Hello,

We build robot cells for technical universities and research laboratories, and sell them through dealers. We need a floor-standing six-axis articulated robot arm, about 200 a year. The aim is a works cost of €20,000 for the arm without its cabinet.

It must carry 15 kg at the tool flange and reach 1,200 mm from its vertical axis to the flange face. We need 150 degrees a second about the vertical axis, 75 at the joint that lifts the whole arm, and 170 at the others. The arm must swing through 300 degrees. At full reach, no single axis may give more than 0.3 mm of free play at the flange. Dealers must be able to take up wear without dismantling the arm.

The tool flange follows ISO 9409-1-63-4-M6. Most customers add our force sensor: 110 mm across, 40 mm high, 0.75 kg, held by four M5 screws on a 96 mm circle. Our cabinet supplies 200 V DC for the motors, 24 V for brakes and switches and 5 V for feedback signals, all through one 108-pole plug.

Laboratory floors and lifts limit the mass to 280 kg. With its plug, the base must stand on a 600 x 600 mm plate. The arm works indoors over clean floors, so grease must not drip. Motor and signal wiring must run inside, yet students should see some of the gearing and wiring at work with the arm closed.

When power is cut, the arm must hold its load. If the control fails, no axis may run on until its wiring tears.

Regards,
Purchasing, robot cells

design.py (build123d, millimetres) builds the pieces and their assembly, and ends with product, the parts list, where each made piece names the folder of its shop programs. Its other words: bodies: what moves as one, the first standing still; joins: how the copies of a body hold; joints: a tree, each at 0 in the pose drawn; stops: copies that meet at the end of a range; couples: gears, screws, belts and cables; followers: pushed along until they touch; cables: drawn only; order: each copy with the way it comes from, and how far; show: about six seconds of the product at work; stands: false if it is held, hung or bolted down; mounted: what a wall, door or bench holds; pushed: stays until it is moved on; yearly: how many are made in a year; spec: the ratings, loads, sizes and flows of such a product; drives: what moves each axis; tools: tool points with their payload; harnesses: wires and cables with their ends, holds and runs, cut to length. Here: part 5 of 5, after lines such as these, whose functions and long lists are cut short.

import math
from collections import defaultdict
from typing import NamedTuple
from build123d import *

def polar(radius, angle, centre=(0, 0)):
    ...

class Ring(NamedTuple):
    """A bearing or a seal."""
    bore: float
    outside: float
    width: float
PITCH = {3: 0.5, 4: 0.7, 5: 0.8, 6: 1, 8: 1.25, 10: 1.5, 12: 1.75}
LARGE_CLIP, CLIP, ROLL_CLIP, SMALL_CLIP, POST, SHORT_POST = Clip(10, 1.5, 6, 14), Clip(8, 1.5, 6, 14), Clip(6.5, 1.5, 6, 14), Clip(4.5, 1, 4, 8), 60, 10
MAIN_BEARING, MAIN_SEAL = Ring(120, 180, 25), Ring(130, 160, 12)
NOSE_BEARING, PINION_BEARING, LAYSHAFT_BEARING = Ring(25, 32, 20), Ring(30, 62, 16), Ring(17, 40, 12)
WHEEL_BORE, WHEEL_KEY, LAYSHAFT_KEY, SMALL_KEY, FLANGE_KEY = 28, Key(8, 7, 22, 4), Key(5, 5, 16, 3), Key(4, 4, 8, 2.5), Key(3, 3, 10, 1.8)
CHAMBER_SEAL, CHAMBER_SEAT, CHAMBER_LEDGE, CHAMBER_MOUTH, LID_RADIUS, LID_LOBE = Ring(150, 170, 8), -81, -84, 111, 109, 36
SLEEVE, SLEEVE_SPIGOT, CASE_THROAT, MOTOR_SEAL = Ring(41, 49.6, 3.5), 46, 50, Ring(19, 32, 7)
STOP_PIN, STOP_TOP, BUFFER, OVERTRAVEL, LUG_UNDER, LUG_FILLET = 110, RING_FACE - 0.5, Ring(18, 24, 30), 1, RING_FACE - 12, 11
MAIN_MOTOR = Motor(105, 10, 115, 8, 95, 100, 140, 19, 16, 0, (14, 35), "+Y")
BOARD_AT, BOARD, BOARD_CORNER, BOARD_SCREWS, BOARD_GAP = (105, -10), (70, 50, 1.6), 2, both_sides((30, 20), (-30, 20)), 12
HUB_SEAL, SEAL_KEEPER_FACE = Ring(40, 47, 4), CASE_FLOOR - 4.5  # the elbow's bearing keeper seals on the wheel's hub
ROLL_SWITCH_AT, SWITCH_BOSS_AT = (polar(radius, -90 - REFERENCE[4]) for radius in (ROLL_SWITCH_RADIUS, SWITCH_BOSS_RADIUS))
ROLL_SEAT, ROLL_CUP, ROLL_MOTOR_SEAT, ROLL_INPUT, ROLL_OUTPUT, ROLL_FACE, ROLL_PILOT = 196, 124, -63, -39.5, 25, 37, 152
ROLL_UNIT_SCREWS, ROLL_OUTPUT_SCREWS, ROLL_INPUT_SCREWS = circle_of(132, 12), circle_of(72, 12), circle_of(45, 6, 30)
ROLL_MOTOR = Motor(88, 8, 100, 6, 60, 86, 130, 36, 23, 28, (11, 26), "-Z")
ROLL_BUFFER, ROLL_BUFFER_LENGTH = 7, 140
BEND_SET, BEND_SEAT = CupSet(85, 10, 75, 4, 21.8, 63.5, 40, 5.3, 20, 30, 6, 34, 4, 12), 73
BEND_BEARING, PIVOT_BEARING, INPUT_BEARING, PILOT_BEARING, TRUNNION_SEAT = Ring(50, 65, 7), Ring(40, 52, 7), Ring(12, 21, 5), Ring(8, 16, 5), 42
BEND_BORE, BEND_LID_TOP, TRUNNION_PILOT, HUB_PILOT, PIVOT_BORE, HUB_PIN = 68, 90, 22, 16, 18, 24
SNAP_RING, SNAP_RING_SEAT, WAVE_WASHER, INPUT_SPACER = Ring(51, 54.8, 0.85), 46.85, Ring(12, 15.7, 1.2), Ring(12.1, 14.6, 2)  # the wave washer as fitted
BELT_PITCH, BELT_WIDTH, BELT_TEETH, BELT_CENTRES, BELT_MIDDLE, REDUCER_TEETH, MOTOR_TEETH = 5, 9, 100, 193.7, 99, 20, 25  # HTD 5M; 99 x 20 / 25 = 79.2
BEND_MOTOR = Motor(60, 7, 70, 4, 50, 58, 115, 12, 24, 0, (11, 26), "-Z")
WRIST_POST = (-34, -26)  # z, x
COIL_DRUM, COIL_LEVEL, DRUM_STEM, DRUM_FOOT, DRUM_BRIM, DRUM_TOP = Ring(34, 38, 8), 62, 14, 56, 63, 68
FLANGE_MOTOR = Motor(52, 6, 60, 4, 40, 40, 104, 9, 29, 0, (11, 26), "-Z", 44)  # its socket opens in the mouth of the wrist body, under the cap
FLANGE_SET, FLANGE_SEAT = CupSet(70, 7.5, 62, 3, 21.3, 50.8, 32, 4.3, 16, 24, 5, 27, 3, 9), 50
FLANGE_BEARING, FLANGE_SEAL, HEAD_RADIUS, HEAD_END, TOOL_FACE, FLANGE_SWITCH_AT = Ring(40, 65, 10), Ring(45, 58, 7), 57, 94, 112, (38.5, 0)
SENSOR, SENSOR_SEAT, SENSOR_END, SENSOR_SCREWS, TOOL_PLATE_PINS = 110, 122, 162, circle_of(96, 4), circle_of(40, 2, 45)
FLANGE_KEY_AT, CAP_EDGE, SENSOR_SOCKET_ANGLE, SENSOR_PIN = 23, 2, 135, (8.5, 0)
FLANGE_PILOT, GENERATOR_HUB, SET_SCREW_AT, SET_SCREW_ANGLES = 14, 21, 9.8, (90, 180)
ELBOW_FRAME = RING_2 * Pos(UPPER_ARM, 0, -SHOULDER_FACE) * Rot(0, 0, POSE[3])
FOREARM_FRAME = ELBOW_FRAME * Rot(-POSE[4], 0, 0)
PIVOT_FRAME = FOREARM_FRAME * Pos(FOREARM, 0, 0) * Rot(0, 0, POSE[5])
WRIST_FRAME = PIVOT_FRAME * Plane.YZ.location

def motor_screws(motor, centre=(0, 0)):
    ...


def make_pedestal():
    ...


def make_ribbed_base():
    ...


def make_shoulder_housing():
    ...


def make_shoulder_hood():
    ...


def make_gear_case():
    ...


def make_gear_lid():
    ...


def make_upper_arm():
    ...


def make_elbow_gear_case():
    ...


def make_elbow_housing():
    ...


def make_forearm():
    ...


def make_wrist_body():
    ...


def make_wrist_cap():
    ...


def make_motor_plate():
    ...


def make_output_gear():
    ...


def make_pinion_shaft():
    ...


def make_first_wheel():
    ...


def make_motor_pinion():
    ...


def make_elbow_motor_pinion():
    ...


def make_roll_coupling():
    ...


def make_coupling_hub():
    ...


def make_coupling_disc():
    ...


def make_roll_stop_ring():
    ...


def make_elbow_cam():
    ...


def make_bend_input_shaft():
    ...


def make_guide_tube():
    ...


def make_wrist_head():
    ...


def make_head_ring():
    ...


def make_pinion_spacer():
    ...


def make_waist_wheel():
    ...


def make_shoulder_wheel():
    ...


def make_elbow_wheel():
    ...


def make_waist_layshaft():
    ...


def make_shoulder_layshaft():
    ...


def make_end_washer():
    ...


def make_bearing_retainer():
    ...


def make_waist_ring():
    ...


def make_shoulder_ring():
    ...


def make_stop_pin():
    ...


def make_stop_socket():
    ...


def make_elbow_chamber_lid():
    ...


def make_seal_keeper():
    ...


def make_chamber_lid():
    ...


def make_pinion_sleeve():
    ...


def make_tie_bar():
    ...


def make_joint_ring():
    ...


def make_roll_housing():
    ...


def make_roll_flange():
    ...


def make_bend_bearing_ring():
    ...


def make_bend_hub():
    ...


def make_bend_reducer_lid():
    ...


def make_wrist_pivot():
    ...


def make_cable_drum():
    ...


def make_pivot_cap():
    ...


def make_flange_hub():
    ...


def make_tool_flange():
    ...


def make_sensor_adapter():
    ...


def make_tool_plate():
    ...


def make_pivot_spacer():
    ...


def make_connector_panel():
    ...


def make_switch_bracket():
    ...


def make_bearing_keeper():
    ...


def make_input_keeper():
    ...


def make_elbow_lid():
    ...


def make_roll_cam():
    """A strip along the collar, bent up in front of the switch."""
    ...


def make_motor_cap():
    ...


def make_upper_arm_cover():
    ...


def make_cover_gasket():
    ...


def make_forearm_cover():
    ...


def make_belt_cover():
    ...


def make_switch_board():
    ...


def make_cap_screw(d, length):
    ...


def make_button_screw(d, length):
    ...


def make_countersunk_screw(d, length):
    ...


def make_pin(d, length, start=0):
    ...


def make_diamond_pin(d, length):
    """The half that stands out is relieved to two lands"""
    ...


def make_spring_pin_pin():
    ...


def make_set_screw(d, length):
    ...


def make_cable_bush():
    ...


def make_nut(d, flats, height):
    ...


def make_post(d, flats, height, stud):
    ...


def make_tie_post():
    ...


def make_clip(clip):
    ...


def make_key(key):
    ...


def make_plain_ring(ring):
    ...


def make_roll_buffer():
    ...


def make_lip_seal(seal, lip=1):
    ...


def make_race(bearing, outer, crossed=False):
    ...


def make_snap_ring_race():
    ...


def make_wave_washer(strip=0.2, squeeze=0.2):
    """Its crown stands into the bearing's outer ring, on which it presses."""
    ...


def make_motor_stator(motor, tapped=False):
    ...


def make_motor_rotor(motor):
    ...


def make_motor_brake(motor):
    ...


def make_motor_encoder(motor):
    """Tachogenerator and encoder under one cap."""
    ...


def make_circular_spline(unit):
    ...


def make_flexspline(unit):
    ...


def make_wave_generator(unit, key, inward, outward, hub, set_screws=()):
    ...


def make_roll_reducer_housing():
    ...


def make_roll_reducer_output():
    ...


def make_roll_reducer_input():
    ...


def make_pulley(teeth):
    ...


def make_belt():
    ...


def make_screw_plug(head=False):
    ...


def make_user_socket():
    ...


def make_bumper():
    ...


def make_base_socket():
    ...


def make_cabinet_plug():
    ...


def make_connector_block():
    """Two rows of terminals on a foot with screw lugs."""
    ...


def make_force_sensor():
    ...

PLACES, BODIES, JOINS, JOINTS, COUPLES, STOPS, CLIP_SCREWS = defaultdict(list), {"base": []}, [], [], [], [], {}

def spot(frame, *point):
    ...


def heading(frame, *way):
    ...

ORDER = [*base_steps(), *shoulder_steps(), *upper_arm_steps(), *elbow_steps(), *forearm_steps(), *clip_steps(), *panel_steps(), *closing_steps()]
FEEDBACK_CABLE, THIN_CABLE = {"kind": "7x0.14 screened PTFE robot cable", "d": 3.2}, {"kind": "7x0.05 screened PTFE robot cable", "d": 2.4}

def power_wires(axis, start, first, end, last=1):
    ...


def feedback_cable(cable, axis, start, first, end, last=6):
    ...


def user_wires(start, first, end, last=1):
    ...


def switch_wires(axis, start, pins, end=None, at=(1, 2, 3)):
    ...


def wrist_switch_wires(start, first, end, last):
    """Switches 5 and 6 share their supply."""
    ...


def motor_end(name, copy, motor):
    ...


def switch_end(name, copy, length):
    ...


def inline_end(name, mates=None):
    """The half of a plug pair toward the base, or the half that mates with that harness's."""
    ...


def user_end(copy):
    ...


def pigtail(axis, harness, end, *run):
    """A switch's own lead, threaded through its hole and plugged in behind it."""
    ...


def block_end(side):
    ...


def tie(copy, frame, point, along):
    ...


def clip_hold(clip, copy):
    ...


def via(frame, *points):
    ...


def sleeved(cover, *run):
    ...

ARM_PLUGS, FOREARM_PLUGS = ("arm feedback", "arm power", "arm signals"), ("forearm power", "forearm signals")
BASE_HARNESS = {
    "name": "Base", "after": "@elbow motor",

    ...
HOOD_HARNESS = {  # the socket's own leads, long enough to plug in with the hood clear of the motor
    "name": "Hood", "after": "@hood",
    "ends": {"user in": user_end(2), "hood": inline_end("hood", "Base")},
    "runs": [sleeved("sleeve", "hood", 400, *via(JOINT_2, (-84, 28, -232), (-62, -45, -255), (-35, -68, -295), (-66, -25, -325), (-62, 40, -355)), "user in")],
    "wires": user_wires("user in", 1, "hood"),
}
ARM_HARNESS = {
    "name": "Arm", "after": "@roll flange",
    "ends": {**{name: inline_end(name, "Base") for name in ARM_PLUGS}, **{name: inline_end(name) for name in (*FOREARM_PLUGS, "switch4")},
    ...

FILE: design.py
FOREARM_HARNESS = {
    "name": "Forearm", "after": "Connector block-1",
    "ends": {**{name: inline_end(name, "Arm") for name in FOREARM_PLUGS}, "motor5": motor_end("Bend", 1, BEND_MOTOR), "user out": user_end(1), "block": block_end(-1)},
    "holds": {"roll": clip_hold(ROLL_CLIP, 1), "forearm": clip_hold(ROLL_CLIP, 2), "face": clip_hold(SMALL_CLIP, 1)},
    "runs": [*[[name, length, "roll"] for name, length in zip(FOREARM_PLUGS, (125, 100))],
             ["roll", 432, *via(ELBOW_FRAME, (-20, 0, 1), (5, 0, 0), (60, 0, 0), (150, 0, 0), (240, 0, 0)), "forearm"],
             sleeved("ties", "forearm", 230, *via(FOREARM_FRAME, (420, 0, -34), (465, 0, -22), (484, 0, 18), (502, 0, 12)), "motor5"),
             ["forearm", 135, *via(FOREARM_FRAME, (380, -12, 12), (355, -16, 28), (322, -4, 45)), "user out"],
             ["forearm", 110, *via(FOREARM_FRAME, (386, 0, 22), (390, -2, 50)), "face"],
             ["face", 64, "block"]],
    "wires": [*power_wires(5, "forearm power", 1, "motor5"), *power_wires(6, "forearm power", 6, "block"), *wrist_switch_wires("forearm signals", 17, "block", 14), *user_wires("forearm signals", 21, "user out")],
    "cables": [feedback_cable(THIN_CABLE, 5, "forearm signals", 1, "motor5"), feedback_cable(THIN_CABLE, 6, "forearm signals", 9, "block")],
}
WRIST_HARNESS = {
    "name": "Wrist", "after": "Connector block-1",
    "ends": {"block": block_end(1), "motor6": motor_end("Flange", 1, FLANGE_MOTOR), "switch5": switch_end("Reference switch", 2, 28), "switch6": inline_end("switch6")},
    "holds": {"face": clip_hold(SMALL_CLIP, 2), "cheek": clip_hold(SMALL_CLIP, 3), "pivot": tie("Cable drum-1", PIVOT_FRAME, (0, -COIL_DRUM.outside / 2 - 3, COIL_LEVEL + 1), (*polar(1, 172), 0)),
              "wrist": tie("Tie post-5", WRIST_FRAME, (WRIST_POST[1] + 5.7, 19.5, WRIST_POST[0]), (0, 0, -1))},
    "runs": [["block", 50, "face"],
             sleeved("sleeve", "face", 85, "cheek"),
             ["cheek", 56, *via(FOREARM_FRAME, (675, -2, 68), (682, -16, 79)), "switch5"],
             sleeved("sleeve", "cheek", 365, *via(PIVOT_FRAME, *[(*polar(COIL_DRUM.outside / 2 + 3 + angle / 60, angle - 90), COIL_LEVEL) for angle in range(630, 0, -45)]), "pivot"),
             sleeved("sleeve", "pivot", 136, *via(PIVOT_FRAME, (-13, -12, 66), (-8, 5, 64), (3, 3, 47), (-2, -1, 28)), "wrist"),
             ["wrist", 110, *via(WRIST_FRAME, (-12, 22, -64), (8, 22, -82), (22, 12, -83)), "motor6"],
             ["wrist", 110, *via(WRIST_FRAME, (-8, 24, -58), (18, 23, -70), (35, 12, -72)), "switch6"]],
    "wires": [*power_wires(6, "block", 1, "motor6"), *switch_wires(5, "block", (14, 15, 16)), *switch_wires(6, "block", (14, 15, 17))],
    "cables": [feedback_cable(THIN_CABLE, 6, "block", 6, "motor6")],
}
HARNESSES = [BASE_HARNESS, HOOD_HARNESS, ARM_HARNESS, FOREARM_HARNESS, WRIST_HARNESS,
             pigtail(4, "Arm", switch_end("Reference switch", 1, 28), 215, *via(ELBOW_FRAME, (72, 42, -82), (46, 62, -70), (62, 72, -62), (115, *ROLL_SWITCH_AT))),
             pigtail(6, "Wrist", switch_end("Small reference switch", 1, 25), 122, *via(WRIST_FRAME, (*FLANGE_SWITCH_AT, 18)))]
# Outside the robot: to the cabinet, from the user socket, from the force sensor. The flange turns without end only with the sensor's lead unplugged.
LOOSE_LEADS = [
    {"d": 22, "finish": "#6b6248 plastic", "through": [["base", spot(PLACES["Cabinet plug"][0], 0, 20, 116), [1, 0, 0]], ["base", [440, -112, 160], [0.9, 0, -0.4]], ["base", [650, -112, 11], [1, 0, 0]]]},
    {"d": 9, "finish": "#ded6b4 plastic", "through": [["turret", spot(PLACES["User socket"][1], 0, 0, 14), [1, 0, 0]], ["turret", [335, -25, 610], [-0.3, 0, -1]], ["turret", [290, -45, 470], [0, -0.2, -1]],
                                                     ["base", [95, -245, 180], [-1, -0.2, 0]], ["base", [-25, -234, 285], [-0.5, 0.3, 0.8]], ["base", [-85, -170, 325], [-1, 0.2, 0]],
                                                     ["base", [-100, -235, 275], [0.3, -0.4, -0.9]], ["base", [40, -350, 5], [0.4, -0.9, 0]]]},
    {"d": 6, "finish": "grey plastic", "through": [["tool", spot(WRIST_FRAME, *polar(SENSOR / 2 + 9, SENSOR_SOCKET_ANGLE), SENSOR_SEAT + 10), heading(WRIST_FRAME, *polar(1, SENSOR_SOCKET_ANGLE + 30), 0)],
                                                  ["tool", spot(WRIST_FRAME, *polar(70, 195), SENSOR_SEAT + 16), heading(WRIST_FRAME, 0.3, -1, 0.2)],
                                                  ["tool", spot(WRIST_FRAME, *polar(72, 255), SENSOR_END + 15), [0, 0, -1]], ["base", [-400, -1085, 3], [-1, 0, 0]]]},
]

# ---- Parts list
IRON, CAST_ALUMINIUM, ALUMINIUM, STEEL, GEAR_STEEL, SHEET = "cast iron", "aluminium A356", "aluminium 6061-T6", "steel C45", "case-hardening steel 16MnCr5", "mild steel S235"
TOUGH_STEEL, ACETAL = "alloy steel 42CrMo4", "acetal (POM)"  # the steel is quenched and tempered as sold
BEIGE, BLACK, BLACKENED, ANODISED = "#d2c9a3 paint", "black paint", "blackened steel", "black anodised"
MADE = {
    "Pedestal": (IRON, BLACK),
    "Ribbed base": (IRON, BLACK),
    "Connector panel": (SHEET, BLACK),
    "Switch board": ("FR4", "green plastic"),
    "Shoulder housing": (CAST_ALUMINIUM, BEIGE),
    "Shoulder hood": (CAST_ALUMINIUM, BEIGE),
    "Motor cap": ("ABS", "#d2c9a3 plastic"),
    "Upper arm": (CAST_ALUMINIUM, BEIGE),
    "Upper arm cover": ("PETG", "clear"),
    "Elbow gear case": (IRON, BEIGE),
    "Elbow housing": (CAST_ALUMINIUM, BEIGE),
    "Elbow lid": ("aluminium 5052-H32", BEIGE),
    "Forearm": (CAST_ALUMINIUM, BEIGE),
    "Forearm cover": ("PETG", "clear"),
    "Belt cover": ("ABS", "#d2c9a3 plastic"),
    "Wrist body": (ALUMINIUM, BEIGE),
    "Wrist cap": (ALUMINIUM, BEIGE),
    "Wrist head": (ALUMINIUM, ANODISED),
    "Head ring": (STEEL, BLACKENED),
    "Gear case": (CAST_ALUMINIUM, "aluminium"),
    "Gear lid": (ALUMINIUM, "aluminium"),
    "Output gear": (GEAR_STEEL, "steel"),
    "Pinion shaft": (GEAR_STEEL, "steel"),
    "Pinion spacer": (STEEL, "steel"),
    "Waist wheel": (GEAR_STEEL, "steel"),
    "Shoulder wheel": (GEAR_STEEL, "steel"),
    "Elbow wheel": (GEAR_STEEL, "steel"),
    "Waist layshaft": (GEAR_STEEL, "steel"),
    "Shoulder layshaft": (GEAR_STEEL, "steel"),
    "First wheel": (GEAR_STEEL, "steel"),
    "Motor pinion": (GEAR_STEEL, "steel"),
    "Elbow motor pinion": (GEAR_STEEL, "steel"),
    "End washer": (STEEL, "zinc steel"),
    "Bearing keeper": (SHEET, "zinc steel"),
    "Bearing retainer": (STEEL, BLACKENED),
    "Waist ring": (STEEL, BLACKENED),
    "Joint ring": (STEEL, BLACKENED),
    "Switch bracket": (SHEET, "zinc steel"),
    "Roll housing": (ALUMINIUM, ANODISED),
    "Roll flange": (ALUMINIUM, "aluminium"),
    "Roll coupling": (ALUMINIUM, ANODISED),
    "Guide tube": ("stainless steel 304", "stainless steel"),
    "Roll cam": (SHEET, "zinc steel"),
    "Bend bearing ring": (ALUMINIUM, ANODISED),
    "Bend hub": (STEEL, "steel"),
    "Bend reducer lid": (ALUMINIUM, "aluminium"),
    "Bend input shaft": (STEEL, "steel"),
    "Motor plate": (ALUMINIUM, "aluminium"),
    "Wrist pivot": (STEEL, BLACKENED),
    "Pivot cap": (ALUMINIUM, ANODISED),
    "Flange hub": (STEEL, "steel"),
    "Tool flange": (STEEL, BLACKENED),
    "Sensor adapter": (ALUMINIUM, ANODISED),
    "Tool plate": (STEEL, BLACKENED),
    "Pivot spacer": (STEEL, "steel"),
    "Shoulder ring": (STEEL, BLACKENED),
    "Stop pin": (TOUGH_STEEL, BLACKENED),
    "Chamber lid": (ALUMINIUM, "aluminium"),
    "Pinion sleeve": (ALUMINIUM, "aluminium"),
    "Tie bar": (ALUMINIUM, "aluminium"),
    "Cover gasket": ("rubber NBR", "black rubber"),
    "Stop socket": (TOUGH_STEEL, BEIGE),
    "Elbow chamber lid": (ALUMINIUM, "aluminium"),
    "Seal keeper": (STEEL, BLACKENED),
    "Elbow cam": (STEEL, BLACKENED),
    "Roll stop ring": (STEEL, BLACKENED),
    "Coupling hub": (ALUMINIUM, ANODISED),
    "Coupling disc": (ACETAL, "black plastic"),
    "Cable drum": (ACETAL, "black plastic"),
    "Input keeper": ("aluminium 5052-H32", "aluminium"),
}


def bought(name, material, finish, grams, *threads):
    entry = {"bought": name, "material": material, "finish": finish, "grams": grams}
    return {**entry, "threads": [thread for group in threads for thread in group]} if threads else entry


def threaded(male, d, start, end, points=((0, 0),), fine=0):
    return [{"male": male, "d": d, "pitch": fine or PITCH[d], "from": [*point, start], "to": [*point, end]} for point in points]


def bought_bearing(piece, name, grams):
    return {f"{piece} bearing {ring} ring": bought(name, "bearing steel", "ground steel", round(share * grams, 1)) for ring, share in (("outer", 0.58), ("inner", 0.42))}


def bought_motor(piece, rating, brake, grams, **threads):
    name = f"servo motor {rating}, with 24 V spring brake of {brake:g} N m, tachogenerator and 600-line encoder"
    parts = (("stator", "aluminium", "black paint", 0.56), ("rotor", "steel", "bright steel", 0.24), ("brake", "steel", "zinc steel", 0.14), ("encoder", "aluminium", "#b02820 paint", 0.06))
    return {f"{piece} motor {part}": bought(name, material, finish, round(share * grams), *([threads[part]] if part in threads else [])) for part, material, finish, share in parts}


def bought_cup_set(piece, name, grams, *hub_threads):
    parts = (("circular spline", 0.5, ()), ("flexspline", 0.2, ()), ("wave generator", 0.3, hub_threads))
    return {f"{piece} {part}": bought(name, "alloy steel", "bright steel", round(share * grams), *threads) for part, share, threads in parts}


STANDARDS = {"Screw": "ISO4762", "Button screw": "ISO7380", "Countersunk screw": "ISO10642", "Dowel": "ISO2338", "Stud": "ROD", "Nut": "ISO4032"}
ROLL_REDUCER = "strain wave reducer, hollow unit 32, 99 to 1, 137 N m, bore 36"  # all three reducers are ordered with 198 teeth, in the sizes of the 100 to 1
BASE_CONNECTOR = "heavy-duty connector 24 B, 108 poles, 10 A 250 V, with locking levers, cable gland and strain relief"
BOUGHT = {
    **{name: {"bought": f"{STANDARDS[kind]} {size}"} for name in PLACES for kind, _, size in [name.rpartition(" ")] if kind in STANDARDS and size[-1].isdigit()},
    **{f"Key {key.width}x{key.length}": bought(f"parallel key DIN 6885 A {key.width} x {key.height} x {key.length}", "steel", "bright steel", round(0.007 * key.width * key.height * key.length, 1))
       for key in (WHEEL_KEY, LAYSHAFT_KEY, SMALL_KEY, FLANGE_KEY)},
    **{f"Diamond pin {d}x{length}": bought(f"diamond dowel pin {d} x {length}, hardened and ground, shank m6, lands f7", "steel", "bright steel", round(0.005 * d * d * length, 1))
       for d, length in ((6, 20), (8, 20), (10, 24))},
    "Reference pin": {"bought": "ISO2338 10x24"},
    "Earth stud": {"bought": "ROD M5x20"},
    "Earth lock washer": bought("serrated lock washer 5.3 x 10 x 0.6", "spring steel", "zinc steel", 0.3),
    "Cross pin": bought("slotted spring pin ISO 8752 4 x 18, heavy duty, 11.24 kN", "spring steel", "blackened steel", 1.1),
    "Lock nut M8": {"bought": "ISO4035 M8x1"},
    "Lock nut M5": {"bought": "ISO4035 M5x0.5"},
    "Set screw": {"bought": "ISO4026 M3x6"},
    "Cable bush": bought("flanged plain bush 14 x 16 x 12, flange 22, plastic", "PA6", "white plastic", 0.9),
    **bought_bearing("Main", "crossed roller bearing 120 x 180 x 25, split outer ring, 100 kN", 2620),
    **bought_bearing("Flange", "crossed roller bearing 40 x 65 x 10, split outer ring, 10.6 kN", 160),
    **bought_bearing("Pinion", "cylindrical roller bearing NUP 206, 30 x 62 x 16, 36 kN", 220),
    **bought_bearing("Layshaft", "ball bearing 6203, 17 x 40 x 12", 65),
    **bought_bearing("Bend", "thin-section ball bearing 6810, 50 x 65 x 7, sealed", 52),
    **bought_bearing("Pivot", "thin-section ball bearing 6808 NR, 40 x 52 x 7, sealed, with snap ring", 33),
    **bought_bearing("Input", "ball bearing 6801, 12 x 21 x 5, sealed", 6),
    **bought_bearing("Pilot", "ball bearing 688, 8 x 16 x 5", 4),
    **bought_motor("Main", "4 N m, 9 N m peak, 3000 rpm, 200 V 8 A", 6, 6500),
    **bought_motor("Roll", "1.5 N m, 3.2 N m peak, 3200 rpm, 200 V 3 A, hollow shaft", 1.5, 3200),
    **bought_motor("Bend", "0.7 N m, 2 N m peak, 3200 rpm, 200 V 1.6 A", 1, 1500, stator=threaded(False, 4, 0, -BEND_MOTOR.thick, motor_screws(BEND_MOTOR)), rotor=threaded(False, 4, BEND_MOTOR.reach, BEND_MOTOR.reach - 8)),
    **bought_motor("Flange", "0.3 N m, 0.65 N m peak, 3500 rpm, 200 V 0.9 A", 0.4, 700),
    "Roll reducer housing": bought(ROLL_REDUCER, "alloy steel", "grey steel", 3060),
    "Roll reducer output": bought(ROLL_REDUCER, "bearing steel", "bright steel", 900, threaded(False, 5, ROLL_OUTPUT, ROLL_OUTPUT - 7.5, ROLL_OUTPUT_SCREWS)),
    "Roll reducer input": bought(ROLL_REDUCER, "alloy steel", "bright steel", 400, threaded(False, 4, ROLL_INPUT, ROLL_INPUT + 6.6, ROLL_INPUT_SCREWS)),
    **bought_cup_set("Bend", "strain wave reducer, cup component set 25, 99 to 1, 67 N m", 420),  # ordered with a bore of 12, and the hub toward the cup
    **bought_cup_set("Flange", "strain wave reducer, cup component set 20, 99 to 1, 40 N m, with Oldham hub", 280,
                     [{"male": False, "d": 3, "pitch": PITCH[3], "from": [*polar(GENERATOR_HUB / 2, angle), SET_SCREW_AT], "to": [*polar(FLANGE_SET.shaft / 2, angle), SET_SCREW_AT]} for angle in SET_SCREW_ANGLES]),
    "Needle bearing": bought("full-complement needle bearing HN2520, 25 x 32 x 20, 25 kN, 48 kN static", "bearing steel", "bright steel", 40),
    "Main seal": bought("shaft seal 130 x 160 x 12, NBR", "rubber NBR", "black rubber", 120),
    "Chamber seal": bought("shaft seal 150 x 170 x 8, NBR", "rubber NBR", "black rubber", 62),
    "Motor seal": bought("shaft seal 19 x 32 x 7, NBR", "rubber NBR", "black rubber", 6),
    "Hub seal": bought("shaft seal 40 x 47 x 4, NBR", "rubber NBR", "black rubber", 4),
    "Stop buffer": bought("buffer sleeve 17.5 x 24 x 30, polyurethane 90 Shore A", "TPU", "black rubber", 7),
    "Roll buffer": bought(f"round buffer cord {ROLL_BUFFER} x {ROLL_BUFFER_LENGTH}, polyurethane 90 Shore A", "TPU", "black rubber", 6.5),
    "Pipe plug": bought("taper plug DIN906 M8x1, steel, hexagon socket 4", "steel", "blackened steel", 2.5, threaded(True, 8, 0, -8, fine=1)),
    "Wave washer": {**bought("wave washer for bearing preload 12 x 15.7 x 0.2, 2 high when free, 15 N", "spring steel", "blackened steel", 0.1), "flexible": True},
    "Input spacer": bought("spacer washer 12.1 x 14.6 x 2", "steel", "bright steel", 0.8),
    "Flange seal": bought("shaft seal 45 x 58 x 7, NBR", "rubber NBR", "black rubber", 12),
    "Motor pulley": bought("timing pulley HTD 5M, 25 teeth, 9 mm belt, bore 12, keyway", "aluminium", "aluminium", 32),
    "Reducer pulley": bought("timing pulley HTD 5M, 20 teeth, 9 mm belt, bore 12, keyway", "aluminium", "aluminium", 19),
    "Toothed belt": {**bought(f"timing belt round-tooth 5 mm, 9 wide, endless, {BELT_TEETH * BELT_PITCH} long, {BELT_TEETH} teeth", "rubber", "black rubber", 15), "flexible": True},
    "Pulley washer": bought("large washer 4.3 x 16 x 1.5", "steel", "zinc steel", 2),
    "Long reference switch": bought("inductive proximity switch M8 x 1 x 70, range 2 mm, 24 V PNP, with lead", "stainless steel", "stainless steel", 22, threaded(True, 8, 0, 70, fine=1)),
    "Reference switch": bought("inductive proximity switch M8 x 1 x 28, range 2 mm, 24 V PNP, with lead", "stainless steel", "stainless steel", 10, threaded(True, 8, 0, 28, fine=1)),
    "Small reference switch": bought("inductive proximity switch M5 x 0.5 x 25, range 1.5 mm, 24 V PNP, with lead", "stainless steel", "stainless steel", 4, threaded(True, 5, 0, 25, fine=0.5)),
    "Base socket": bought(BASE_CONNECTOR, "aluminium", "dark grey paint", 350),
    "Cabinet plug": bought(BASE_CONNECTOR, "aluminium", "dark grey paint", 480),
    "User socket": bought("panel socket M12, 4 poles, 60 V 4 A, square flange 26, with leads", "brass", "blackened steel", 30),
    "Bumper": bought("rubber bumper 24 x 10 with M5 stud", "rubber NBR", "black rubber", 7, threaded(True, 5, 0, -8)),
    "Connector block": bought("feed-through terminal block, finger-safe, 17 poles, pitch 3.5, 250 V 8 A", "PA6", "#f08a14 plastic", 55),
    "Force sensor": bought("six-axis force-torque sensor 110 x 40, 500 N, 40 N m, 24 V", "aluminium", ANODISED, 750, threaded(False, 8, SENSOR_END, SENSOR_END - 12)),
    "Screw plug": bought("screw plug DIN908 M20x1.5, steel, hexagon socket 10", "steel", "blackened steel", 42, threaded(True, 20, 0, -14, fine=1.5)),
    "Hexagon plug": bought("screw plug DIN910 M20x1.5, steel, hexagon head 19", "steel", "blackened steel", 67, threaded(True, 20, 0, -14, fine=1.5)),
    "Cable post": bought("brass hexagon pillar 10 x 60 with M6 stud", "brass", "brass", 44, threaded(True, 6, 0, -10), threaded(False, 6, POST, POST - 12)),
    "Short post": bought("brass hexagon pillar 7 x 10 with M4 stud", "brass", "brass", 3.5, threaded(True, 4, 0, -8), threaded(False, 4, SHORT_POST, SHORT_POST - 8)),
    "Tie post": bought("cable tie pillar 7 x 16 with collar and M4 stud", "brass", "nickel", 6, threaded(True, 4, 0, -4)),
    **{f"Cable clip {clip.bore:g}": bought(f"P-clip for a bundle of {clip.bore:g}, M{clip.screw}", "PA6", "white plastic", clip.screw / 4) for clip in (LARGE_CLIP, CLIP, ROLL_CLIP, SMALL_CLIP)},
    "Board standoff": bought("hexagon standoff M3 x 12, 5.5 across flats, brass", "brass", "brass", 2, threaded(False, 3, 0, BOARD_GAP)),
}
# Torques are those at the joint, after friction. Motor peak times ratio is 945, 1890 and 617 N m on axes 1 to 3, and 158 and 64 on 5 and 6; the amplifier limits axis 4.
DRIVES = [("waist", "Main", 1, 380, 890, 170), ("shoulder", "Main", 2, 760, 1780, 86), ("elbow", "Main", 3, 257, 594, 261),
          ("roll", "Roll", 1, 104, 186, 195), ("bend", "Bend", 1, 42, 120, 246), ("flange", "Flange", 1, 22, 48, 212)]  # joint, motor, its copy, rated and peak N m, degrees a second


def copies(name, piece):
    return [place * piece for place in PLACES[name]]


if __name__ == "__main__":
    assembly = Compound(children=[
        *copies("Pedestal", make_pedestal()),  # Pedestal
        *copies("Ribbed base", make_ribbed_base()),  # Ribbed base
        *copies("Connector panel", make_connector_panel()),  # Connector panel
        *copies("Switch board", make_switch_board()),  # Switch board
        *copies("Shoulder housing", make_shoulder_housing()),  # Shoulder housing
        *copies("Shoulder hood", make_shoulder_hood()),  # Shoulder hood
        *copies("Motor cap", make_motor_cap()),  # Motor cap
        *copies("Upper arm", make_upper_arm()),  # Upper arm
        *copies("Upper arm cover", make_upper_arm_cover()),  # Upper arm cover
        *copies("Elbow gear case", make_elbow_gear_case()),  # Elbow gear case
        *copies("Elbow housing", make_elbow_housing()),  # Elbow housing
        *copies("Elbow lid", make_elbow_lid()),  # Elbow lid
        *copies("Forearm", make_forearm()),  # Forearm
        *copies("Forearm cover", make_forearm_cover()),  # Forearm cover
        *copies("Belt cover", make_belt_cover()),  # Belt cover
        *copies("Wrist body", make_wrist_body()),  # Wrist body
        *copies("Wrist cap", make_wrist_cap()),  # Wrist cap
        *copies("Wrist head", make_wrist_head()),  # Wrist head
        *copies("Head ring", make_head_ring()),  # Head ring
        *copies("Gear case", make_gear_case()),  # Gear case
        *copies("Gear lid", make_gear_lid()),  # Gear lid
        *copies("Output gear", make_output_gear()),  # Output gear
        *copies("Pinion shaft", make_pinion_shaft()),  # Pinion shaft
        *copies("Pinion spacer", make_pinion_spacer()),  # Pinion spacer
        *copies("Waist wheel", make_waist_wheel()),  # Waist wheel
        *copies("Shoulder wheel", make_shoulder_wheel()),  # Shoulder wheel
        *copies("Elbow wheel", make_elbow_wheel()),  # Elbow wheel
        *copies("Waist layshaft", make_waist_layshaft()),  # Waist layshaft
        *copies("Shoulder layshaft", make_shoulder_layshaft()),  # Shoulder layshaft
        *copies("First wheel", make_first_wheel()),  # First wheel
        *copies("Motor pinion", make_motor_pinion()),  # Motor pinion
        *copies("Elbow motor pinion", make_elbow_motor_pinion()),  # Elbow motor pinion
        *copies("End washer", make_end_washer()),  # End washer
        *copies("Bearing keeper", make_bearing_keeper()),  # Bearing keeper
        *copies("Bearing retainer", make_bearing_retainer()),  # Bearing retainer
        *copies("Waist ring", make_waist_ring()),  # Waist ring
        *copies("Joint ring", make_joint_ring()),  # Joint ring
        *copies("Switch bracket", make_switch_bracket()),  # Switch bracket
        *copies("Roll housing", make_roll_housing()),  # Roll housing
        *copies("Roll flange", make_roll_flange()),  # Roll flange
        *copies("Roll coupling", make_roll_coupling()),  # Roll coupling
        *copies("Guide tube", make_guide_tube()),  # Guide tube
        *copies("Roll cam", make_roll_cam()),  # Roll cam
        *copies("Bend bearing ring", make_bend_bearing_ring()),  # Bend bearing ring
        *copies("Bend hub", make_bend_hub()),  # Bend hub
        *copies("Bend reducer lid", make_bend_reducer_lid()),  # Bend reducer lid
        *copies("Bend input shaft", make_bend_input_shaft()),  # Bend input shaft
        *copies("Motor plate", make_motor_plate()),  # Motor plate
        *copies("Wrist pivot", make_wrist_pivot()),  # Wrist pivot
        *copies("Pivot cap", make_pivot_cap()),  # Pivot cap
        *copies("Flange hub", make_flange_hub()),  # Flange hub
        *copies("Tool flange", make_tool_flange()),  # Tool flange
        *copies("Sensor adapter", make_sensor_adapter()),  # Sensor adapter
        *copies("Tool plate", make_tool_plate()),  # Tool plate
        *copies("Pivot spacer", make_pivot_spacer()),  # Pivot spacer
        *copies("Shoulder ring", make_shoulder_ring()),  # Shoulder ring
        *copies("Stop pin", make_stop_pin()),  # Stop pin
        *copies("Chamber lid", make_chamber_lid()),  # Chamber lid
        *copies("Pinion sleeve", make_pinion_sleeve()),  # Pinion sleeve
        *copies("Tie bar", make_tie_bar()),  # Tie bar
        *copies("Cover gasket", make_cover_gasket()),  # Cover gasket
        *copies("Stop socket", make_stop_socket()),  # Stop socket
        *copies("Elbow chamber lid", make_elbow_chamber_lid()),  # Elbow chamber lid
        *copies("Seal keeper", make_seal_keeper()),  # Seal keeper
        *copies("Elbow cam", make_elbow_cam()),  # Elbow cam
        *copies("Roll stop ring", make_roll_stop_ring()),  # Roll stop ring
        *copies("Coupling hub", make_coupling_hub()),  # Coupling hub
        *copies("Coupling disc", make_coupling_disc()),  # Coupling disc
        *copies("Cable drum", make_cable_drum()),  # Cable drum
        *copies("Input keeper", make_input_keeper()),  # Input keeper
        *copies("Main bearing outer ring", make_race(MAIN_BEARING, True, crossed=True)),  # Main bearing outer ring
        *copies("Main bearing inner ring", make_race(MAIN_BEARING, False, crossed=True)),  # Main bearing inner ring
        *copies("Pinion bearing outer ring", make_race(PINION_BEARING, True)),  # Pinion bearing outer ring
        *copies("Pinion bearing inner ring", make_race(PINION_BEARING, False)),  # Pinion bearing inner ring
        *copies("Layshaft bearing outer ring", make_race(LAYSHAFT_BEARING, True)),  # Layshaft bearing outer ring
        *copies("Layshaft bearing inner ring", make_race(LAYSHAFT_BEARING, False)),  # Layshaft bearing inner ring
        *copies("Bend bearing outer ring", make_race(BEND_BEARING, True)),  # Bend bearing outer ring
        *copies("Bend bearing inner ring", make_race(BEND_BEARING, False)),  # Bend bearing inner ring
        *copies("Pivot bearing outer ring", make_snap_ring_race()),  # Pivot bearing outer ring
        *copies("Pivot bearing inner ring", make_race(PIVOT_BEARING, False)),  # Pivot bearing inner ring
        *copies("Input bearing outer ring", make_race(INPUT_BEARING, True)),  # Input bearing outer ring
        *copies("Input bearing inner ring", make_race(INPUT_BEARING, False)),  # Input bearing inner ring
        *copies("Pilot bearing outer ring", make_race(PILOT_BEARING, True)),  # Pilot bearing outer ring
        *copies("Pilot bearing inner ring", make_race(PILOT_BEARING, False)),  # Pilot bearing inner ring
        *copies("Flange bearing outer ring", make_race(FLANGE_BEARING, True, crossed=True)),  # Flange bearing outer ring
        *copies("Flange bearing inner ring", make_race(FLANGE_BEARING, False, crossed=True)),  # Flange bearing inner ring
        *copies("Main motor stator", make_motor_stator(MAIN_MOTOR)),  # Main motor stator
        *copies("Main motor rotor", make_motor_rotor(MAIN_MOTOR)),  # Main motor rotor
        *copies("Main motor brake", make_motor_brake(MAIN_MOTOR)),  # Main motor brake
        *copies("Main motor encoder", make_motor_encoder(MAIN_MOTOR)),  # Main motor encoder
        *copies("Roll motor stator", make_motor_stator(ROLL_MOTOR)),  # Roll motor stator
        *copies("Roll motor rotor", make_motor_rotor(ROLL_MOTOR)),  # Roll motor rotor
        *copies("Roll motor brake", make_motor_brake(ROLL_MOTOR)),  # Roll motor brake
        *copies("Roll motor encoder", make_motor_encoder(ROLL_MOTOR)),  # Roll motor encoder
        *copies("Bend motor stator", make_motor_stator(BEND_MOTOR, tapped=True)),  # Bend motor stator
        *copies("Bend motor rotor", make_motor_rotor(BEND_MOTOR)),  # Bend motor rotor
        *copies("Bend motor brake", make_motor_brake(BEND_MOTOR)),  # Bend motor brake
        *copies("Bend motor encoder", make_motor_encoder(BEND_MOTOR)),  # Bend motor encoder
        *copies("Flange motor stator", make_motor_stator(FLANGE_MOTOR)),  # Flange motor stator
        *copies("Flange motor rotor", make_motor_rotor(FLANGE_MOTOR)),  # Flange motor rotor
        *copies("Flange motor brake", make_motor_brake(FLANGE_MOTOR)),  # Flange motor brake
        *copies("Flange motor encoder", make_motor_encoder(FLANGE_MOTOR)),  # Flange motor encoder
        *copies("Roll reducer housing", make_roll_reducer_housing()),  # Roll reducer housing
        *copies("Roll reducer input", make_roll_reducer_input()),  # Roll reducer input
        *copies("Roll reducer output", make_roll_reducer_output()),  # Roll reducer output
        *copies("Bend circular spline", make_circular_spline(BEND_SET)),  # Bend circular spline
        *copies("Bend flexspline", make_flexspline(BEND_SET)),  # Bend flexspline
        *copies("Bend wave generator", make_wave_generator(BEND_SET, SMALL_KEY, 8, 0, 18)),  # Bend wave generator
        *copies("Flange circular spline", make_circular_spline(FLANGE_SET)),  # Flange circular spline
        *copies("Flange flexspline", make_flexspline(FLANGE_SET)),  # Flange flexspline
        *copies("Flange wave generator", make_wave_generator(FLANGE_SET, FLANGE_KEY, 1, 4.7, GENERATOR_HUB, SET_SCREW_ANGLES)),  # Flange wave generator
        *copies("Needle bearing", make_plain_ring(NOSE_BEARING._replace(bore=NOSE_BEARING.bore + 0.04))),  # Needle bearing
        *copies("Main seal", make_lip_seal(MAIN_SEAL)),  # Main seal
        *copies("Flange seal", make_lip_seal(FLANGE_SEAL)),  # Flange seal
        *copies("Chamber seal", make_lip_seal(CHAMBER_SEAL)),  # Chamber seal
        *copies("Motor seal", make_lip_seal(MOTOR_SEAL)),  # Motor seal
        *copies("Hub seal", make_lip_seal(HUB_SEAL, 0.4)),  # Hub seal
        *copies("Roll buffer", make_roll_buffer()),  # Roll buffer
        *copies("Pipe plug", make_set_screw(8, 8)),  # Pipe plug
        *copies("Stop buffer", make_plain_ring(BUFFER._replace(bore=BUFFER.bore - 0.5))),  # Stop buffer
        *copies("Wave washer", make_wave_washer()),  # Wave washer
        *copies("Input spacer", make_plain_ring(INPUT_SPACER)),  # Input spacer
        *copies("Motor pulley", make_pulley(MOTOR_TEETH)),  # Motor pulley
        *copies("Reducer pulley", make_pulley(REDUCER_TEETH)),  # Reducer pulley
        *copies("Toothed belt", make_belt()),  # Toothed belt
        *copies("Pulley washer", make_plain_ring(Ring(4.3, 16, 1.5))),  # Pulley washer
        *copies("Long reference switch", make_pin(8, 70)),  # Long reference switch
        *copies("Reference switch", make_pin(8, 28)),  # Reference switch
        *copies("Small reference switch", make_pin(5, 25)),  # Small reference switch
        *copies("Base socket", make_base_socket()),  # Base socket
        *copies("Cabinet plug", make_cabinet_plug()),  # Cabinet plug
        *copies("User socket", make_user_socket()),  # User socket
        *copies("Bumper", make_bumper()),  # Bumper
        *copies("Connector block", make_connector_block()),  # Connector block
        *copies("Force sensor", make_force_sensor()),  # Force sensor
        *copies("Screw plug", make_screw_plug()),  # Screw plug
        *copies("Cable post", make_post(6, 10, POST, 10)),  # Cable post
        *copies("Short post", make_post(4, 7, SHORT_POST, 8)),  # Short post
        *copies("Tie post", make_tie_post()),  # Tie post

        *copies("Cable clip 10", make_clip(LARGE_CLIP)),  # Cable clip 10
        *copies("Cable clip 8", make_clip(CLIP)),  # Cable clip 8
        *copies("Cable clip 6.5", make_clip(ROLL_CLIP)),  # Cable clip 6.5
        *copies("Cable clip 4.5", make_clip(SMALL_CLIP)),  # Cable clip 4.5
        *copies("Board standoff", make_nut(3, 5.5, BOARD_GAP)),  # Board standoff
        *copies("Key 8x22", make_key(WHEEL_KEY)),  # Key 8x22
        *copies("Key 5x16", make_key(LAYSHAFT_KEY)),  # Key 5x16
        *copies("Key 4x8", make_key(SMALL_KEY)),  # Key 4x8
        *copies("Key 3x10", make_key(FLANGE_KEY)),  # Key 3x10
        *copies("Reference pin", make_pin(10, 24)),  # Reference pin
        *copies("Cross pin", make_spring_pin_pin()),  # Cross pin
        *copies("Set screw", make_set_screw(3, 6)),  # Set screw
        *copies("Cable bush", make_cable_bush()),  # Cable bush
        *copies("Hexagon plug", make_screw_plug(head=True)),  # Hexagon plug
        *copies("Lock nut M8", make_nut(8, 13, 4)),  # Lock nut M8
        *copies("Lock nut M5", make_nut(5, 8, 2.5)),  # Lock nut M5
        *copies("Earth stud", make_pin(5, 20, -20)),  # Earth stud
        *copies("Earth lock washer", make_plain_ring(Ring(5.3, 10, 0.6))),  # Earth lock washer
        *copies("Nut M5", make_nut(5, 8, 4.7)),  # Nut M5
        *copies("Nut M10", make_nut(10, 16, 8.4)),  # Nut M10
        *copies("Nut M8", make_nut(8, 13, 6.8)),  # Nut M8
        *copies("Button screw M4x8", make_button_screw(4, 8)),  # Button screw M4x8
        *copies("Button screw M4x10", make_button_screw(4, 10)),  # Button screw M4x10
        *copies("Countersunk screw M8x20", make_countersunk_screw(8, 20)),  # Countersunk screw M8x20
        *copies("Dowel 4x8", make_pin(4, 8)),  # Dowel 4x8
        *copies("Dowel 4x10", make_pin(4, 10)),  # Dowel 4x10
        *copies("Dowel 3x24", make_pin(3, HUB_PIN)),  # Dowel 3x24
        *copies("Dowel 4x24", make_pin(4, HUB_PIN)),  # Dowel 4x24
        *copies("Dowel 6x10", make_pin(6, 10)),  # Dowel 6x10
        *copies("Dowel 6x20", make_pin(6, 20)),  # Dowel 6x20
        *copies("Dowel 8x20", make_pin(8, 20)),  # Dowel 8x20
        *copies("Dowel 10x24", make_pin(10, 24)),  # Dowel 10x24
        *copies("Diamond pin 6x20", make_diamond_pin(6, 20)),  # Diamond pin 6x20
        *copies("Diamond pin 8x20", make_diamond_pin(8, 20)),  # Diamond pin 8x20
        *copies("Diamond pin 10x24", make_diamond_pin(10, 24)),  # Diamond pin 10x24
        *copies("Screw M3x6", make_cap_screw(3, 6)),  # Screw M3x6
        *copies("Screw M3x8", make_cap_screw(3, 8)),  # Screw M3x8
        *copies("Screw M3x12", make_cap_screw(3, 12)),  # Screw M3x12
        *copies("Screw M3x16", make_cap_screw(3, 16)),  # Screw M3x16
        *copies("Screw M3x20", make_cap_screw(3, 20)),  # Screw M3x20
        *copies("Screw M4x8", make_cap_screw(4, 8)),  # Screw M4x8
        *copies("Screw M4x12", make_cap_screw(4, 12)),  # Screw M4x12
        *copies("Screw M4x16", make_cap_screw(4, 16)),  # Screw M4x16
        *copies("Screw M4x20", make_cap_screw(4, 20)),  # Screw M4x20
        *copies("Screw M4x40", make_cap_screw(4, 40)),  # Screw M4x40
        *copies("Screw M4x70", make_cap_screw(4, 70)),  # Screw M4x70
        *copies("Screw M5x12", make_cap_screw(5, 12)),  # Screw M5x12
        *copies("Screw M5x20", make_cap_screw(5, 20)),  # Screw M5x20
        *copies("Screw M5x25", make_cap_screw(5, 25)),  # Screw M5x25
        *copies("Screw M5x30", make_cap_screw(5, 30)),  # Screw M5x30
        *copies("Screw M6x12", make_cap_screw(6, 12)),  # Screw M6x12
        *copies("Screw M6x16", make_cap_screw(6, 16)),  # Screw M6x16
        *copies("Screw M6x20", make_cap_screw(6, 20)),  # Screw M6x20
        *copies("Screw M6x30", make_cap_screw(6, 30)),  # Screw M6x30
        *copies("Screw M8x16", make_cap_screw(8, 16)),  # Screw M8x16
        *copies("Screw M8x20", make_cap_screw(8, 20)),  # Screw M8x20
        *copies("Screw M8x25", make_cap_screw(8, 25)),  # Screw M8x25
        *copies("Screw M10x30", make_cap_screw(10, 30)),  # Screw M10x30
        *copies("Screw M10x45", make_cap_screw(10, 45)),  # Screw M10x45
        *copies("Screw M12x35", make_cap_screw(12, 35)),  # Screw M12x35
        *copies("Screw M12x65", make_cap_screw(12, 65)),  # Screw M12x65
        *copies("Stud M8x35", make_pin(8, 35, -35)),  # Stud M8x35
        *copies("Stud M10x55", make_pin(10, 55, -55)),  # Stud M10x55
    ])

product = {
    "name": "Manutec r3 six-axis robot arm",
    "yearly": 200,
    "pieces": {**{name: {"folder": name.lower().replace(" ", "_"), "material": material, "finish": finish} for name, (material, finish) in MADE.items()}, **BOUGHT},
    "bodies": BODIES,
    "joins": JOINS,
    "joints": JOINTS,
    "stops": STOPS,
    "couples": COUPLES,
    "followers": [{"joint": "roll stop", "between": ["Roll stop ring-1", "Roll flange-1"], "pushed": True}],
    "drives": [{"joint": joint, "by": [f"{motor} motor stator-{copy}", f"{motor} motor rotor-{copy}"], "rated": rated, "peak": peak, "speed": speed, "brake": True} for joint, motor, copy, rated, peak, speed in DRIVES],
    "tools": [{"on": "Tool flange-1", "at": spot(WRIST_FRAME, 0, 0, TOOL_FACE), "payload_kg": 15}],
    "harnesses": HARNESSES,
    "cables": LOOSE_LEADS,
    "order": ORDER,
    "show": [
        {"move": {"shoulder": -12, "elbow": -12, "bend": 24, "roll": -14}, "seconds": 1},
        {"move": {"waist": 80, "shoulder": 30, "elbow": -15, "bend": -15, "flange": 180}, "seconds": 1.5},
        {"move": {"shoulder": 5, "elbow": -38, "bend": 33}, "seconds": 1},
        {"move": {"waist": -40, "shoulder": 45, "elbow": -20, "roll": 100, "bend": 125, "flange": -90}, "seconds": 2},
        {"move": {"waist": 0, "shoulder": 0, "elbow": 0, "roll": 0, "bend": 0, "flange": 0}, "seconds": 1.5},
    ],
    "stands": False,
    "mounted": ["Pedestal-1"],  # by six M10 anchors, inside a guard whose door is in the stop circuit
    "spec": {"grams": 250000, "volts": 200, "mates": [["Tool flange-1", "PCD 63"]]},
}
